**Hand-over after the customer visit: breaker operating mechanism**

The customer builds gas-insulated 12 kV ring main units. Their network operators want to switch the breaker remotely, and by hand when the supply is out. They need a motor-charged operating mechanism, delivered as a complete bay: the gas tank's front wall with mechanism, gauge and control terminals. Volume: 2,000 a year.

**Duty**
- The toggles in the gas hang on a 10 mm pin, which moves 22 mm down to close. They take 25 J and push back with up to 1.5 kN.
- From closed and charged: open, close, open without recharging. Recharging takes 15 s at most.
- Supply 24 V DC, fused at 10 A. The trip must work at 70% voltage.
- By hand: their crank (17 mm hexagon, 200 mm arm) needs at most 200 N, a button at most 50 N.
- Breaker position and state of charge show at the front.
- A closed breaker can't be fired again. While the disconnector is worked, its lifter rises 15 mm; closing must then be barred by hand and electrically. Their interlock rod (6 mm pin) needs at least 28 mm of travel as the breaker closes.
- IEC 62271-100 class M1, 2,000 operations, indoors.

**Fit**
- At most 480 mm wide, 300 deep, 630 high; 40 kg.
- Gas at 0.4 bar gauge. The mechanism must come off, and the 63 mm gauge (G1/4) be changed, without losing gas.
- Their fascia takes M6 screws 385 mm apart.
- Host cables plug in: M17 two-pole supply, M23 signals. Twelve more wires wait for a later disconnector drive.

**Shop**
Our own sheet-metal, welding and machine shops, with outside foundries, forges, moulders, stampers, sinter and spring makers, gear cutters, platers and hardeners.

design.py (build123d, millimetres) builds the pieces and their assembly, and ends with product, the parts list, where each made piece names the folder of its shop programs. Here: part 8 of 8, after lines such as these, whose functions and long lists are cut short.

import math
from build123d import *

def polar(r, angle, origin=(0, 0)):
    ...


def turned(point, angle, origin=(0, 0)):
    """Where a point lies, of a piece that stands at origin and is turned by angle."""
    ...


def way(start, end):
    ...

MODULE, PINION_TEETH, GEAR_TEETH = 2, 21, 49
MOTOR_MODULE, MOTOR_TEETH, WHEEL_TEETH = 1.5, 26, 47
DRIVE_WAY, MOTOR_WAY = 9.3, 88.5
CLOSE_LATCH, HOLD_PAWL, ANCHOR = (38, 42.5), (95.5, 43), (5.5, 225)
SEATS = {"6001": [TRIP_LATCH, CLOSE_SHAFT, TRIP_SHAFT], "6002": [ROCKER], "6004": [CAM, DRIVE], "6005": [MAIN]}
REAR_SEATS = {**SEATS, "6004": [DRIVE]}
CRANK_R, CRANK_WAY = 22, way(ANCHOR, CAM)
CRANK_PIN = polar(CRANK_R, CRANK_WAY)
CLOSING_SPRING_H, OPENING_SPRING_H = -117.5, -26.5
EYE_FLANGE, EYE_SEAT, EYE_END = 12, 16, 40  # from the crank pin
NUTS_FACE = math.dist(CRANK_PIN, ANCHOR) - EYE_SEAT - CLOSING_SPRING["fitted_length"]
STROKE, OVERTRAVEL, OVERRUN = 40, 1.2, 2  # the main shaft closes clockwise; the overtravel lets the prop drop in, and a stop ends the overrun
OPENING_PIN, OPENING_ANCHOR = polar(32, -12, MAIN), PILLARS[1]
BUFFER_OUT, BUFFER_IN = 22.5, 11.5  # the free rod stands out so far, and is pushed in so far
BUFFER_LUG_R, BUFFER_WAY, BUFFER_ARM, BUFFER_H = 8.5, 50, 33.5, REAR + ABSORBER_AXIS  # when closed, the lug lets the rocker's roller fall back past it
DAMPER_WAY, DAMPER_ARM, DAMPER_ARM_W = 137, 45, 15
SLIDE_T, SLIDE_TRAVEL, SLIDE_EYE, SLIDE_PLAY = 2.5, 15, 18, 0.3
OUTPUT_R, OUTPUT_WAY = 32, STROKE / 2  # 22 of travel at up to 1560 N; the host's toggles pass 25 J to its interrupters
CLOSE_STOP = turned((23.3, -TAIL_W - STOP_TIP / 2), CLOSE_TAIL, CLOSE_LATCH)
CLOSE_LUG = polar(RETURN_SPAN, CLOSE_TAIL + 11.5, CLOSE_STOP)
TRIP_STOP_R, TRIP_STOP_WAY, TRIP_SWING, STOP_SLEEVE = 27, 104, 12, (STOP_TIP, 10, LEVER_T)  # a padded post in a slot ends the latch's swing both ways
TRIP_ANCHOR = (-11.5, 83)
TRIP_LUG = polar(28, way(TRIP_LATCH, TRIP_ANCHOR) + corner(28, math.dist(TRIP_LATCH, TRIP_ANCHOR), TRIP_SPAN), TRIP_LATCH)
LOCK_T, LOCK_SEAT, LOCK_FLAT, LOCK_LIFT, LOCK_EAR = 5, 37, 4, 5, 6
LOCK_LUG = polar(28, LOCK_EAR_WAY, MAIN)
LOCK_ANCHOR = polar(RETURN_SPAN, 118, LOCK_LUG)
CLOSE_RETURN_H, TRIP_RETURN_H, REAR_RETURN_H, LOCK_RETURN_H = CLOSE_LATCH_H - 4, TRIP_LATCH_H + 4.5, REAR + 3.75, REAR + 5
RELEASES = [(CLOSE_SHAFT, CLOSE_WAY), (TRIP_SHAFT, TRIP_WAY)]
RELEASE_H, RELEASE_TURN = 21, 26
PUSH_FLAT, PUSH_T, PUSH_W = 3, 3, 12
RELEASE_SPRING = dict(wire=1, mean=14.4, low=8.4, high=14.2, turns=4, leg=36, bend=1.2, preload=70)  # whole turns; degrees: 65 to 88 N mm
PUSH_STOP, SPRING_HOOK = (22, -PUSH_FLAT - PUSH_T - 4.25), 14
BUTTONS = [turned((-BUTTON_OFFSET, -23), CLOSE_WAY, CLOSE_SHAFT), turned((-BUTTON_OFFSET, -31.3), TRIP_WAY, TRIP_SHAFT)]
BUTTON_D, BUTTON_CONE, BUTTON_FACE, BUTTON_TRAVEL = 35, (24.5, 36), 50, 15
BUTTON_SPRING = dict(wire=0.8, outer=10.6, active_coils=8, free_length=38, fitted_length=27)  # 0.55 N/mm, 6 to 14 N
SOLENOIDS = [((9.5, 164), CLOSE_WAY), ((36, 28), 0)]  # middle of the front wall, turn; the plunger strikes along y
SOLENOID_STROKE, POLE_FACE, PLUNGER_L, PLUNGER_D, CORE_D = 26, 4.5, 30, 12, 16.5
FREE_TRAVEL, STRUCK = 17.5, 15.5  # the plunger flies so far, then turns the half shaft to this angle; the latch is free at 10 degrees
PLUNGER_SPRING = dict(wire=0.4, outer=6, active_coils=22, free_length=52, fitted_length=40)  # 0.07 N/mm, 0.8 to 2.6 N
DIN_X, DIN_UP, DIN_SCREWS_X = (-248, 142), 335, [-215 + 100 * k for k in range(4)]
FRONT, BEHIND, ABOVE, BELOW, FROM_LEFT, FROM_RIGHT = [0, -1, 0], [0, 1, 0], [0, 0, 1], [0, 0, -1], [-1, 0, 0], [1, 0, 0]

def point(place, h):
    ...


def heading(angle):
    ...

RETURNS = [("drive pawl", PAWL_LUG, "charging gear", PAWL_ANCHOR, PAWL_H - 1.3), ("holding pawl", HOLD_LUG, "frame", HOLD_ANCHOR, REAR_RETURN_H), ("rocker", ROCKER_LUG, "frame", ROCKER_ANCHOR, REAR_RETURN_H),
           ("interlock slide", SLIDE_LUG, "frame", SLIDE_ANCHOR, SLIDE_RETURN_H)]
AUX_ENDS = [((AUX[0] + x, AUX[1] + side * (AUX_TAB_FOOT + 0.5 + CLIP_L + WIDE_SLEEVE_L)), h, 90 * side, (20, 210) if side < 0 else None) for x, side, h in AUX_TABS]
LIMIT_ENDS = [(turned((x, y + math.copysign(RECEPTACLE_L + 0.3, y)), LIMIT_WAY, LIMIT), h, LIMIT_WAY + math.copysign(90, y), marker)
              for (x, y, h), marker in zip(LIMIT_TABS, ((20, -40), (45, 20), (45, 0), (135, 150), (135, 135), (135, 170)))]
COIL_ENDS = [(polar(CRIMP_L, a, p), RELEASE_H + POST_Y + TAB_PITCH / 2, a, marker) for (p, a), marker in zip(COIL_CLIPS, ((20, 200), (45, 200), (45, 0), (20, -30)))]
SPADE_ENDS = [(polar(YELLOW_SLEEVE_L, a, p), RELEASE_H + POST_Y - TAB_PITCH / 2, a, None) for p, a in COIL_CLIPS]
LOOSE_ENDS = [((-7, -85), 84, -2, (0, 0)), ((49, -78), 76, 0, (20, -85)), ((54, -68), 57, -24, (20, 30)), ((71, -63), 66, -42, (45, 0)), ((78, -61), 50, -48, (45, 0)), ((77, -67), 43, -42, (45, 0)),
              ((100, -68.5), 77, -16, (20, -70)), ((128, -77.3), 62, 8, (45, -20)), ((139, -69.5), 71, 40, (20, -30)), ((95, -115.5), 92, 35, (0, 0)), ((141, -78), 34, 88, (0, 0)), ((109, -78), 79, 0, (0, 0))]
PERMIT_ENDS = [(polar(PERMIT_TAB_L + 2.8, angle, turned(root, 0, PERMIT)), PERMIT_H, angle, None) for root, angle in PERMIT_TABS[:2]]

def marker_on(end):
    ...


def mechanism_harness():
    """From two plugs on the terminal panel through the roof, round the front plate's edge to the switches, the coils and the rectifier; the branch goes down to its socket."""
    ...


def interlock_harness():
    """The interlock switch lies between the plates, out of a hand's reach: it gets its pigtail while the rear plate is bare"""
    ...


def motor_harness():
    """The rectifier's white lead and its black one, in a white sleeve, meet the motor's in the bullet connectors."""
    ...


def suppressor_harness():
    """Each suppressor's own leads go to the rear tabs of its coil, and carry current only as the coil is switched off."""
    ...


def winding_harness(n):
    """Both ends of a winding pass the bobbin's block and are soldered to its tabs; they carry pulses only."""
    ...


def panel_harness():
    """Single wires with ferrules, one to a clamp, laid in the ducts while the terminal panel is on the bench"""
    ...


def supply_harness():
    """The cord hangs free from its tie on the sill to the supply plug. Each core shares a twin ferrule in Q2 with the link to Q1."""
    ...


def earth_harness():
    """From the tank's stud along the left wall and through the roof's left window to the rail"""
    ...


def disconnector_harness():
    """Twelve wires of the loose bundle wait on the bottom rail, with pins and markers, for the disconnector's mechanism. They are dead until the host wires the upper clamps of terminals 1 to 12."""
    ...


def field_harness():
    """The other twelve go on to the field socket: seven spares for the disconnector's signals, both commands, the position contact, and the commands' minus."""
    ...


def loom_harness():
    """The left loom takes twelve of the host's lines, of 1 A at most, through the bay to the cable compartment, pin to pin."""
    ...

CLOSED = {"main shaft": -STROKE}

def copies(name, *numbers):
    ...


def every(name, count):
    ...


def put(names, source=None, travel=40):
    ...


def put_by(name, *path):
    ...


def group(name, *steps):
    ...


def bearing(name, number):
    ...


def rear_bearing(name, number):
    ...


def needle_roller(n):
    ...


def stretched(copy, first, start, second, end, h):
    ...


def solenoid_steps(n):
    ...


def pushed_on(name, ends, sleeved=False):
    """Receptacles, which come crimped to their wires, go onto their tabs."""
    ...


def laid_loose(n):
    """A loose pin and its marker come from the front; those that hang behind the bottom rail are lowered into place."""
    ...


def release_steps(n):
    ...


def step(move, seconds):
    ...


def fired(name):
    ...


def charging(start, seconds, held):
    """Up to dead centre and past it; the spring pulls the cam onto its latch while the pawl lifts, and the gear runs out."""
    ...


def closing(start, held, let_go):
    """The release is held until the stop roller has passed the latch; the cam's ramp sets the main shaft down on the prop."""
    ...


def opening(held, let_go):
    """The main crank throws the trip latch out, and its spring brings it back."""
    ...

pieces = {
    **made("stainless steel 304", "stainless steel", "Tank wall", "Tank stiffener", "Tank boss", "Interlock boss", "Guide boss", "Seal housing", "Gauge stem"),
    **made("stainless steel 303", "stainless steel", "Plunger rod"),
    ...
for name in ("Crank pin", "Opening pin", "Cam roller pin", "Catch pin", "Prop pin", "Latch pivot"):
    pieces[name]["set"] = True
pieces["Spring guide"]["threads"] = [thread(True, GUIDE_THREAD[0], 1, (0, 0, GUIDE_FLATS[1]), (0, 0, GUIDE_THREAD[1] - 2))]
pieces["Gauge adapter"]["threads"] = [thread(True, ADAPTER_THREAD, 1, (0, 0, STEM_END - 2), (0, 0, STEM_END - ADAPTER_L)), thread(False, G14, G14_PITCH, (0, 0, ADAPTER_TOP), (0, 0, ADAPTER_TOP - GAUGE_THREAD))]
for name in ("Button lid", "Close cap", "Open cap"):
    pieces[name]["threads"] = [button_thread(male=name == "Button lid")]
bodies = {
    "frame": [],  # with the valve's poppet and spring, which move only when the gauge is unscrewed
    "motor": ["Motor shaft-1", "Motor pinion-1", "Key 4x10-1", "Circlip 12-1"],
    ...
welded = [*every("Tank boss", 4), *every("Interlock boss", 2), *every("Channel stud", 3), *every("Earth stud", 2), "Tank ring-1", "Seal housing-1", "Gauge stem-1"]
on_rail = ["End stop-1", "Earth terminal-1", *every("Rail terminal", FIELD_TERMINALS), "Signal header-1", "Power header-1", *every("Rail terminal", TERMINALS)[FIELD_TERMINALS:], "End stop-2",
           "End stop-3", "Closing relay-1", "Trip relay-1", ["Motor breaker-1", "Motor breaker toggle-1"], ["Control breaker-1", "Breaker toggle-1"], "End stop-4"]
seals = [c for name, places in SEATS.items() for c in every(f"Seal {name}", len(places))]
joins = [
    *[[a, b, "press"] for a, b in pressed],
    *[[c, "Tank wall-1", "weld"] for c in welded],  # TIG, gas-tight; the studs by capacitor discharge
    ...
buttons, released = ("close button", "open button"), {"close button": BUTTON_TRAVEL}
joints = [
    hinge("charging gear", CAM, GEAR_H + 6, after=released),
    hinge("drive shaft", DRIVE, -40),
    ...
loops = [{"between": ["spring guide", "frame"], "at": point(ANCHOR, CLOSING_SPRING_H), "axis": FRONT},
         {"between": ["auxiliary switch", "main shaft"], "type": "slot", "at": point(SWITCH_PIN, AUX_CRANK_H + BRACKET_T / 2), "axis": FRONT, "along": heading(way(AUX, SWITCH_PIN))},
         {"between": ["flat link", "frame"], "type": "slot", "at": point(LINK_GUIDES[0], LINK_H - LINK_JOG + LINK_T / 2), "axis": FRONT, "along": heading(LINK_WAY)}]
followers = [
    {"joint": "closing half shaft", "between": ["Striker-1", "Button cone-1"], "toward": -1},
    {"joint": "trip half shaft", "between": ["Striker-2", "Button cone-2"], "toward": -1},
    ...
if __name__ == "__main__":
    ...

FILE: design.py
    springs = [
        stretched("Closing spring-1", "spring eye", polar(-EYE_SEAT, CRANK_WAY, CRANK_PIN), "spring guide", polar(NUTS_FACE, CRANK_WAY, ANCHOR), CLOSING_SPRING_H),
        stretched("Opening spring-1", "main shaft", OPENING_PIN, "frame", OPENING_ANCHOR, OPENING_SPRING_H),
        *[stretched(f"Return spring-{n}", *ends) for n, ends in enumerate(RETURNS, 1)],
        stretched("Latch spring-1", "closing latch", CLOSE_LUG, "frame", CLOSE_STOP, CLOSE_RETURN_H),
        stretched("Latch spring-2", "close lock", LOCK_LUG, "frame", LOCK_ANCHOR, LOCK_RETURN_H),
        stretched("Trip spring-1", "trip prop", TRIP_LUG, "frame", TRIP_ANCHOR, TRIP_RETURN_H),
        *[{"copy": f"Button spring-{n}", "from": ["frame", point(place, 0)], "to": [name, point(place, BUTTON_SPRING["fitted_length"])]} for n, name, place in zip((1, 2), buttons, BUTTONS)],
        *[{"copy": f"Plunger spring-{n}", "from": ["frame", point(turned((0, -POLE_FACE), a, place), RELEASE_H)], "to": [f"{name} plunger", point(turned((0, -POLE_FACE - PLUNGER_SPRING["fitted_length"]), a, place), RELEASE_H)]}
          for n, name, (place, a) in zip((1, 2), ("closing", "trip"), SOLENOIDS)],
        *[{"copy": copy, "from": ["frame", point(turned((19.7, -12.2), a, shaft), RELEASE_SPRING["low"])], "to": [f"{name} half shaft", point(turned((SPRING_HOOK, 0.5 - PUSH_FLAT), a, shaft), RELEASE_H)]}
          for copy, name, (shaft, a) in zip(("Release spring-1", "Reset spring-1"), ("closing", "trip"), RELEASES)],
    ]

    across = heading(DRIVE_WAY)
    marked = sorted((end[1], marker_on(end)) for end in AUX_ENDS + LIMIT_ENDS + COIL_ENDS if end[3])
    loose = [step for _, n in sorted((end[1], n) for n, end in enumerate(LOOSE_ENDS, 1)) for step in laid_loose(n)]
    # Gears, cams, rollers and latches are greased as they go in.
    order = [
        put("Tank wall-1"), put(every("Guide boss", 2), BEHIND), put(every("Tank stiffener", 2), BEHIND), put(welded, FRONT), put("Lip seal-1", FRONT, 60), put("Lip seal-2", FRONT, 60), put("Seal retainer-1", FRONT), put("Stub bush-1", BEHIND),
        group("stub shaft", put("Stub shaft-1"), put(["Outer ring 6005-2", "Inner ring 6005-3"], BEHIND, 80), put("Circlip 25-1", BEHIND, 70)), put("@stub shaft", FRONT, 100), put("Bore circlip-1", FRONT),
        group("output crank", put("Output crank-1"), put("Output link-1", heading(OUTPUT_WAY)), put("Output pin-1", FRONT), put("Circlip 10-3", BEHIND)),
        put(copies("Roller", 2, 3), BEHIND), put(copies("Roller pin", 2, 3), BEHIND), put("Key 6x18-1", ABOVE, 10), put("@output crank", BEHIND), put("Circlip 22-2", BEHIND),  # the tank can now be closed and tested
        put("Support channel-1", FRONT), put(copies("Washer M8", 7, 8, 9), FRONT), put(every("Nut M8", 3), FRONT),
        put("Washer M6-6", FRONT), put("Nut M6-5", FRONT),
        put("Interlock plate-1", FRONT), put("Guide plate-1", FRONT), put([*copies("Washer M8", 5, 6), *copies("Washer M6", 2, 3, 4, 5)], FRONT), put([*copies("Screw M8x20", 9, 10), "Screw M6x10-4", *every("Guide screw", 3)], FRONT),
        put(copies("Socket bracket", 2, 3), FRONT), put(copies("Pan screw M4x8", 6, 7, 8, 9), FRONT),

        group("gear", put("Charging gear-1"), put(["Gear bush-1", "Neck pin 4x16-1"], BEHIND), put("Drive pawl-1", BEHIND), put(["Pawl pin-1", "Neck pin 4x8-1"], BEHIND), put("Return spring-1", BEHIND)),
        group("charging cam", put("Charging cam-1"), put("Roller-1", BEHIND), put("Roller pin-1", BEHIND)),
        group("cam shaft", put("Cam shaft-1"), put(copies("Key 6x14", 1, 2), FROM_RIGHT), put("@charging cam", FRONT, 100), put("@gear", FRONT, 100), put("Shim-1", FRONT, 70), put("Closing cam-1", BEHIND, 60), put("Circlip 22-1", BEHIND, 50),
              put("Clutch key-2", FROM_RIGHT, 10)),
        group("drive shaft", put("Drive shaft-1"), put(copies("Key 6x14", 3, 4), across), put("Drive pinion-1", FRONT, 80), put("Shim-3", FRONT, 70), put("Ratchet wheel-1", BEHIND, 60), put("Circlip 22-3", BEHIND, 50)),
        *[needle_roller(n) for n in (1, 2, 3, 4)],
        group("damper lever", put("Damper lever-1"), put(["Damper bush-1", "@roller 4"], FRONT), put("Cam roller pin-3", FRONT)),
        group("damper", put("Damper block-1"), put(["Damper body-1", "Damper rod-1"], heading(DAMPER_WAY), 50), put("Buffer nut-2", heading(DAMPER_WAY), 60)),
        group("buffer", put("Buffer block-1"), put("Buffer tappet-1", heading(BUFFER_WAY + 180)), put("Cross pin-1", heading(BUFFER_WAY - 90), 20),
              put(["Buffer body-1", "Buffer rod-1"], heading(BUFFER_WAY), 50), put("Buffer nut-1", heading(BUFFER_WAY), 60)),
        group("interlock slide", put("Interlock slide-1"), put("Neck pin 4x8-2", BEHIND)),
        group("rocker", put("Rocker-1"), put("Rocker shaft-1", FRONT), put(["@roller 1", "@roller 2"], FRONT), put(every("Cam roller pin", 2), FRONT), put("Neck pin 4x12-2", BEHIND)),
        group("prop", put("Trip prop-1"), put("Neck pin 4x12-4", FRONT)),
        group("trip latch", put("Trip latch-1"), put("Latch shaft-1", FRONT, 60), put("@prop", BEHIND), put("Prop pin-1", BEHIND)),
        group("closing latch", put("Closing latch-1"), put("Neck pin 4x12-3", BEHIND)),
        group("holding pawl", put("Holding pawl-1"), put("Neck pin 4x12-1", BEHIND)),
        group("main crank", put("Main crank-1"), put(["Opening pin-1", "Switch pin-1", "@roller 3"], FRONT), put("Catch pin-1", FRONT)),
        group("close lock", put("Close lock-1"), put("Neck pin 4x12-7", BEHIND)),
        group("main shaft", put("Main shaft-1"), put("Key 8x20-1", ABOVE), put("@main crank", BEHIND, 100), put("@close lock", BEHIND, 50), put("Crank spacer-1", BEHIND, 50)),
        group("rear plate", put("Rear plate-1"), *[put(rear_bearing(name, n + 1), FRONT) for name, places in REAR_SEATS.items() for n in range(len(places))],
              put([c for name, places in REAR_SEATS.items() for c in every(f"Snap ring {name}", len(places))], FRONT), put(["Backstop outer ring-1", "Backstop inner ring-1"], FRONT), put("Key 3x6-1", FRONT),
              put([*copies("Neck pin 4x12", 5, 6, 8), *copies("Dowel", 1, 2)], FRONT), put(["Neck pin 4x16-2", *copies("Dowel", 3, 4)], BEHIND),
              put(["@buffer", "Tie saddle-2", *every("Link guide", 2)], FRONT), put(["Interlock switch case-1", "Interlock switch plunger-1"], FRONT), put([*copies("Screw M6x16", 3, 4), *copies("Screw M5x16", 3, 4)], BEHIND),
              put([*every("Pan screw M3x16", 2), "Pan screw M4x8-5", "Screw M5x8-3"], FRONT), *pushed_on("Interlock receptacle", PERMIT_ENDS),
              put(["@damper", "Damper pivot-1"], BEHIND), put("Washer M8-10", FRONT), put([*copies("Screw M6x16", 7, 8), "Nut M8-4"], FRONT)),
        group("spring crank", put("Spring crank-1"), put("Crank pin-1", BEHIND)),
        group("spring eye", put("Spring eye-1"), put("Eye needle bearing-1", BEHIND), put("Strut rod-1", heading(CRANK_WAY + 180))),
        group("spring guide", put("Spring guide-1"), *[put(c, heading(CRANK_WAY + 180), 45) for c in every("Spring nut", 2)]),
        group("strut", put("@spring eye"), put("Closing spring-1", heading(CRANK_WAY + 180), 110), put("@spring guide", heading(CRANK_WAY + 180), 135)),
        group("motor wheel", put("Motor wheel-1"), put("Sprag clutch-1", BEHIND)),
        group("flat link", put("Switch crank-1"), put("Flat link-1", BEHIND), put("Link pin-1", BEHIND)),
        group("auxiliary switch", put("Switch bracket-1"), put(["Auxiliary switch case-1", "Auxiliary switch rotor-1", "Auxiliary switch pin-1", *every("Auxiliary switch stud", 2)], FRONT), put(copies("Nut M5", 9, 10), BEHIND),
              put("@flat link", BEHIND), put("Washer M4-2", BEHIND), put("Pan screw M4x8-2", BEHIND)),
        group("mechanism",
              put("Front plate-1"), *[put(bearing(name, n + 1), FRONT) for name, places in SEATS.items() for n in range(len(places))], put(seals, FRONT),
              put([*every("Pillar", 3), "Opening anchor-1", "Middle pillar-1", "Stop post-1", "Trip stop-1", "Spring post-1", "Latch pivot-1", "Pawl pillar-1", "Anchor pillar-1"], BEHIND), put("Stop sleeve-1", BEHIND),
              put(copies("Washer M5", 3, 4, 5), FRONT), put([*every("Low screw M8x16", 4), *copies("Screw M5x16", 1, 2, 8)], FRONT),
              put("Fascia post-1", FRONT), put("Screw M6x16-1", BEHIND),
              put("@cam shaft", BEHIND, 140), put("Pawl lifter-1", BEHIND, 80), put("@drive shaft", BEHIND, 140), put("@closing latch", BEHIND, 80), put("@holding pawl", BEHIND), put(every("Circlip 10", 2), BEHIND),
              put(["@trip latch", "Trip half shaft-1", "Closing half shaft-1"], BEHIND, 140), put(["Latch spring-1", "Trip spring-1"], BEHIND), put("@main shaft", BEHIND, 140), put("@rocker", BEHIND, 140),
              put("@rear plate", BEHIND, 170), put([*every("Screw M8x20", 4), "Screw M5x16-9"], BEHIND), put("Return spring-2", FROM_RIGHT), put("Return spring-3", heading(-143)), put("Latch spring-2", FROM_LEFT),
              put_by("Opening spring-1", [22 * v for v in heading(way(OPENING_PIN, OPENING_ANCHOR) - 90)], [150, 0, 0]),
              put("@interlock slide", BEHIND), put(every("Slide sleeve", 2), BEHIND), put(copies("Washer M4", 3, 4), BEHIND), put(copies("Pan screw M4x8", 3, 4), BEHIND), put("Return spring-4", BEHIND),
              put(["Motor case-1", "Motor shaft-1"], FRONT, 150), put(every("Pan screw M3x5", 3), FRONT), put(copies("Screw M5x16", 5, 6, 7), BEHIND),
              put(["Shim-2", "Wheel spacer-1"], BEHIND), put("Key 6x10-1", FROM_RIGHT, 10), put("Clutch key-1", across, 10), put("Key 4x10-1", heading(MOTOR_WAY + 180 / MOTOR_TEETH), 10),
              put("@spring crank", BEHIND), put("Motor pinion-1", BEHIND), put("@motor wheel", BEHIND), put(["Circlip 12-1", *every("Circlip 20", 2)], BEHIND), put(["@strut", "@damper lever"], BEHIND), put(["Circlip 12-2", *copies("Circlip 10", 4, 5)], BEHIND),
              put([*copies("Nut M5", 1, 2, 3, 4), *every("Spring spacer", 2)], FRONT), put(["Release spring-1", "Reset spring-1"], FRONT), *release_steps(1), *release_steps(2), put(every("Stop screw", 4), FRONT),
              put("Limit cam-1", FRONT, 50), put("Cross pin-2", FROM_LEFT, 20), *solenoid_steps(1), *solenoid_steps(2),
              put("Limit bracket-1", FRONT), put("Washer M6-1", FRONT), put(copies("Screw M6x10", 1, 2, 3), FRONT),
              put(["Limit switch case-1", "Limit switch plunger-1", *every("Limit switch contact", 4)], FRONT, 60), put(every("Pan screw M3x25", 2), FRONT),
              put(every("Button spring", 2), FRONT, 50), *[group(f"button {n}", put(f"Button cone-{n}"), put(f"Button lid-{n}", FRONT)) for n in (1, 2)], put(["@button 1", "@button 2"], FRONT), put(every("Shoulder screw", 2), FRONT, 70), put(["Close cap-1", "Open cap-1"], FRONT),
              put("@auxiliary switch", FRONT, 90), put([*every("Washer M5", 2), "Washer M4-1"], FRONT), put([*every("Screw M5x10", 2), "Pan screw M4x8-1"], FRONT),
              put(every("Indicator disc", 2), FRONT), put(every("Sunk screw M4x12", 2), FRONT), put("Bundle rest-1", FRONT, 60), put(copies("Pan screw M4x8", 10, 11), FRONT, 60)),
        put("@mechanism", FRONT, 240), put(copies("Washer M8", 1, 2), FRONT, 150), put(copies("Screw M8x20", 5, 6), FRONT, 170),
        *[put_by(c, [0, -24, 0], [-50, 0, 0], [0, -140, 0]) for c in ("Washer M8-3", "Screw M8x20-7")], *[put_by(c, [0, -24, 0], [45, 0, 0], [0, -140, 0]) for c in ("Washer M8-4", "Screw M8x20-8")],
        *pushed_on("Receptacle", LIMIT_ENDS), *pushed_on("Wide receptacle", AUX_ENDS, True), *pushed_on("Yellow receptacle", SPADE_ENDS, True), *pushed_on("Coil receptacle", COIL_ENDS, True),
        *[put(marker, FRONT) for _, marker in marked], put(["Rectifier-1", "Suppressor-1"], FRONT), put("Branch socket-1", ABOVE, 20), put("Socket nut-3", BELOW, 20),
        put("Trunk clip-1", FROM_LEFT, 20), put_by("Screw M6x16-2", [0, 17, 0], [0, 0, 12], [-70, 0, 0], [0, -130, 0]), put("Fascia post-2", FRONT), put(every("Bullet connector", 2), FRONT),
        {"put": [*every("Module tie", 2), "Trunk tie-1", "Bullet tie-1"], "in_place": "tied"},

        group("poppet", put("Valve poppet-1"), put("Poppet ring-1", FRONT, 25)), put("Valve spring-1", FRONT, 60), put("@poppet", FRONT, 50), put("Valve seat-1", FRONT, 50),
        group("gauge", put("Gauge adapter-1"), put("Adapter ring-1", BEHIND, 25), put("Sealing ring-1", FRONT),
              put(["Gauge case-1", "Gauge dial-1", "Gauge pointer-1", "Gauge hub-1", *every("Dial screw", 2), "Gauge window-1"], FRONT)),
        put("@gauge", FRONT),
        group("left wall", put("Left wall-1"), put(["Socket bracket-1", *copies("Tie saddle", 8, 9)], FROM_RIGHT), put(copies("Wall rivet", 1, 2), FROM_LEFT), put(copies("Wall rivet", 5, 6), FROM_RIGHT)),
        group("right wall", put("Right wall-1"), put(["Socket bracket-4", "Tie saddle-10"], FROM_LEFT), put(copies("Wall rivet", 3, 4), FROM_RIGHT), put("Wall rivet-7", FROM_LEFT)),
        put(every("Wall spacer", 2), FROM_LEFT), put("@left wall", FROM_LEFT), put(every("Screw M6x25", 2), FROM_LEFT), put(copies("Nut M6", 1, 2), FROM_RIGHT, 15), put(["Grommet-1", *every("Blind grommet", 2)], FROM_LEFT),
        put("Washer M6-7", FRONT), put("Nut M6-6", FRONT),  # the earth wire's ring lies between them
        put("@right wall", FROM_RIGHT), put(copies("Screw M6x16", 5, 6), FROM_RIGHT), put_by("Nut M6-3", [-15, 0, 0], [0, 0, 40]), put_by("Nut M6-4", [-15, 0, 0], [0, 0, -90]), put(every("Front post", 2), FRONT),
        group("top rail", put("Top rail-1"), put(copies("Rivet nut", 1, 2), FRONT)),
        group("bottom rail", put("Bottom rail-1"), put("Rail strip-1", ABOVE), put(copies("Rivet nut", 3, 4), FRONT)),
        put("@top rail", FRONT), put("@bottom rail", FRONT, 50),
        group("roof", put("Roof-1"), put(["Window grommet-1", "Left window grommet-1"], ABOVE, 10)),
        group("sill", put("Control sill-1"), put(copies("Tie saddle", 3, 4, 5, 6, 7), ABOVE), put(copies("Panel rivet", 14, 15, 16, 17, 18), ABOVE)),
        put("@roof", ABOVE, 180), put("@sill", FRONT),  # the two plugs and the earth wire are passed up through the roof's windows
        put(every("Rail rivet", 6), FROM_LEFT), put(every("Rail rivet", 12)[6:], FROM_RIGHT),
        put_by("Loom socket-1", [0, 0, -45], [0, -190, 0]), put("Socket nut-1", ABOVE, 20), put("Loom socket-2", ABOVE, 20), put("Socket nut-2", BELOW, 20),
        group("terminal panel", put("Terminal panel-1"), put(["DIN rail-1", "Upper duct-1", "Lower duct-1", "Tie saddle-1"], FRONT), put([*every("Short rivet", len(DIN_SCREWS_X)), *copies("Panel rivet", 9, 10, 11, 12, 13)], FRONT),
              *[put(c, FROM_RIGHT, 400) for c in on_rail], put(copies("Pan screw M3x25", 3, 4, 5, 6), FRONT), put(["Minus bridge-1", "Plus bridge-1"], FRONT), put(["Upper duct cover-1", "Lower duct cover-1"], FRONT)),
        put("@terminal panel", ABOVE, 160), put(copies("Panel rivet", 1, 2, 3, 4), FROM_LEFT), put(copies("Panel rivet", 5, 6, 7, 8), FROM_RIGHT),
        # the loose bundle, and last the cord, which lies over it
        put_by("Loom socket-3", [0, 0, 20], [0, -108, 0], [0, 0, 66], [0, -90, 0]), put("Socket nut-4", BELOW, 20), *loose,
        put("Supply plug-1", FRONT, 20), put("Socket nut-5", BEHIND, 20), put("Cord clip-1", FROM_LEFT, 15), put("Screw M5x10-3", FROM_RIGHT), put("Nut M5-11", FROM_LEFT, 12),
    ]

    product = {
        "name": "Motor-charged spring mechanism of a ring main unit breaker",
        "yearly": 2000,
        "part_of": "ring main unit",
        "stands": False,
        "mounted": ["Tank wall-1"],
        "pieces": pieces,
        "bodies": bodies,
        "joins": joins,
        "joints": joints,
        "loops": loops,
        "couples": [{"follows": "drive shaft", "drive": "charging gear", "ratio": -GEAR_TEETH / PINION_TEETH, "between": ["Drive pinion-1", "Charging gear-1"]},
                    {"follows": "motor", "drive": "drive shaft", "ratio": -WHEEL_TEETH / MOTOR_TEETH, "between": ["Motor pinion-1", "Motor wheel-1"]}],
        "followers": followers,

        "stops": [*[{"joint": "main shaft", "at": end, "between": ["Main crank-1", copy]} for end, copy in ((0, "Buffer tappet-1"), (-STROKE - OVERRUN, "Buffer block-1"))],
                  *[{"joint": "buffer tappet", "at": end, "between": ["Buffer tappet-1", copy]} for end, copy in ((0, "Buffer block-1"), (BUFFER_IN, "Cross pin-1"))],
                  *[{"joint": "interlock slide", "at": end, "between": ["Interlock slide-1", "Slide sleeve-1"]} for end in (0, SLIDE_TRAVEL)],
                  *[{"joint": "trip latch", "at": end, "between": ["Trip latch-1", "Stop sleeve-1"]} for end in (0, TRIP_SWING)],
                  {"joint": "trip prop", "at": 0, "between": ["Trip prop-1", "Latch shaft-1"]},
                  {"joint": "close lock", "at": -LOCK_LIFT, "between": ["Close lock-1", "Closing half shaft-1"]},
                  {"joint": "closing latch", "at": 0, "between": ["Closing latch-1", "Stop post-1"]},
                  *[{"joint": f"{name} half shaft", "at": end, "between": [f"Push plate-{n}", f"Stop screw-{k}"]} for n, name in ((1, "closing"), (2, "trip")) for end, k in ((0, 2 * n - 1), (RELEASE_TURN, 2 * n))],
                  *[{"joint": name, "at": end, "between": [copy, f"Shoulder screw-{n}"]} for n, name, top in zip((1, 2), buttons, ("Close cap-1", "Open cap-1")) for end, copy in ((0, f"Button cone-{n}"), (BUTTON_TRAVEL, top))],
                  *[{"joint": f"{name} plunger", "at": end, "between": [f"Plunger-{n}", f"Plunger pad-{pad}"]} for n, name in ((1, "closing"), (2, "trip")) for end, pad in ((0, n + 2), (SOLENOID_STROKE, n))]],
        "springs": springs,
        # 10 N m and 30 rpm at the motor's shaft, 4.22 to 1, 90 % efficient; the closing spring asks 34 N m at most.
        # Each coil has 3,550 ampere-turns: 8 N at rest against 1.2 N of spring and weight, 11 N on average in flight, 22 to 29 N on the push plate.
        # At 70 % of the voltage that is 4.8, 7.5 and 16 to 24 N; the loaded trip half shaft asks 13 N at most.
        "drives": [{"joint": "charging gear", "by": ["Motor case-1", "Motor shaft-1"], "rated": 37.9, "peak": 75, "speed": 42, "brake": False},
                   *[{"joint": f"{name} plunger", "by": [f"Coil-{n}", f"Plunger-{n}"], "rated": 10, "peak": 30, "speed": 700, "brake": False} for n, name in ((1, "closing"), (2, "trip"))]],
        # Supply: 24 V DC, 6 A, from the station battery through the supply plug and the cord to two breakers: the motor's C2 feeds terminals 31 (plus) and 32 (minus), the C6 the bridged terminals 29 and 30 (plus) and 25 to 28 (minus).
        # Motor, 2.5 A: terminal 31, the power plug, the limit switch's NC contact, rectifier, bullet connectors; back to terminal 32.
        # Commands, 20 mA: from the host's terminal unit through the field socket and terminals 20 (close) and 21 (trip) to the relays' coils; back to terminals 27 and 26.
        # Closing coil, 3.7 A for 60 ms: terminal 30, the trip relay's NC contact, closing relay, the power plug, the auxiliary NC contact, the NO contacts of limit switch and interlock switch; back to terminal 27.
        # The closing relay gives one pulse for each command, so that a command that stays on cannot pump the breaker.
        # Trip coil, 3.7 A for 60 ms: terminal 30, the trip relay's NO contact, the power plug, the auxiliary NO contact, which ends the pulse; back by its own wire to terminal 28.
        # The trip relay is on for as long as its command stands: the closing coil is then cut off, and a breaker that is closed by the button trips at once.
        # Position, 20 mA: a second auxiliary NO contact reaches the terminal unit through the signal plug, terminals 22 and 23 and the field socket.
        # The branch socket feeds the terminal unit from terminals 29 and 26, and reports the charged spring from the limit switch's second NO contact.
        # Terminals 1 to 19 serve the disconnector's mechanism below, which is not connected yet. No wire crosses a joint: every electric part stands on the frame.
        "harnesses": [winding_harness(1), winding_harness(2), interlock_harness(), mechanism_harness(), suppressor_harness(), motor_harness(), earth_harness(), loom_harness(), panel_harness(), field_harness(), disconnector_harness(), supply_harness()],
        "order": order,
        "show": [*charging(0, 1.4, {}), step({"closing plunger": FREE_TRAVEL}, 0.15), step(fired("closing"), 0.15), *closing(0, fired("closing"), {"closing plunger": 0, "closing half shaft": 0}),
                 step({"charging gear": 360, "cam shaft": 360, **CLOSED}, 0.6), *charging(360, 0.7, CLOSED),
                 step({"trip plunger": FREE_TRAVEL, **CLOSED}, 0.15), step({**fired("trip"), **CLOSED}, 0.15), *opening(fired("trip"), {"trip plunger": 0, "trip half shaft": 0}),
                 step({"close button": BUTTON_TRAVEL}, 0.3), *closing(360, {}, {"close button": 0}),
                 step({"open button": BUTTON_TRAVEL, **CLOSED}, 0.3), *opening({}, {"open button": 0}), step({"interlock slide": SLIDE_TRAVEL}, 0.2), step({"interlock slide": 0}, 0.2)],
        "spec": {"grams": 32000, "volts": 24, "amps": 6, "watts": 60, "size": [431, 271, 565],
                 "loads": [{"joint": "main shaft", "newton_metres": 50}, {"joint": "charging gear", "newton_metres": 38}, {"in": "Gauge stem-1", "bar": 0.4}],
                 "mates": [["DIN rail-1", "DIN rail"], ["Control breaker-1", "DIN foot"], ["Earth stud-1", "stud M6"], ["Gauge adapter-1", "G1/4"]]},
    }
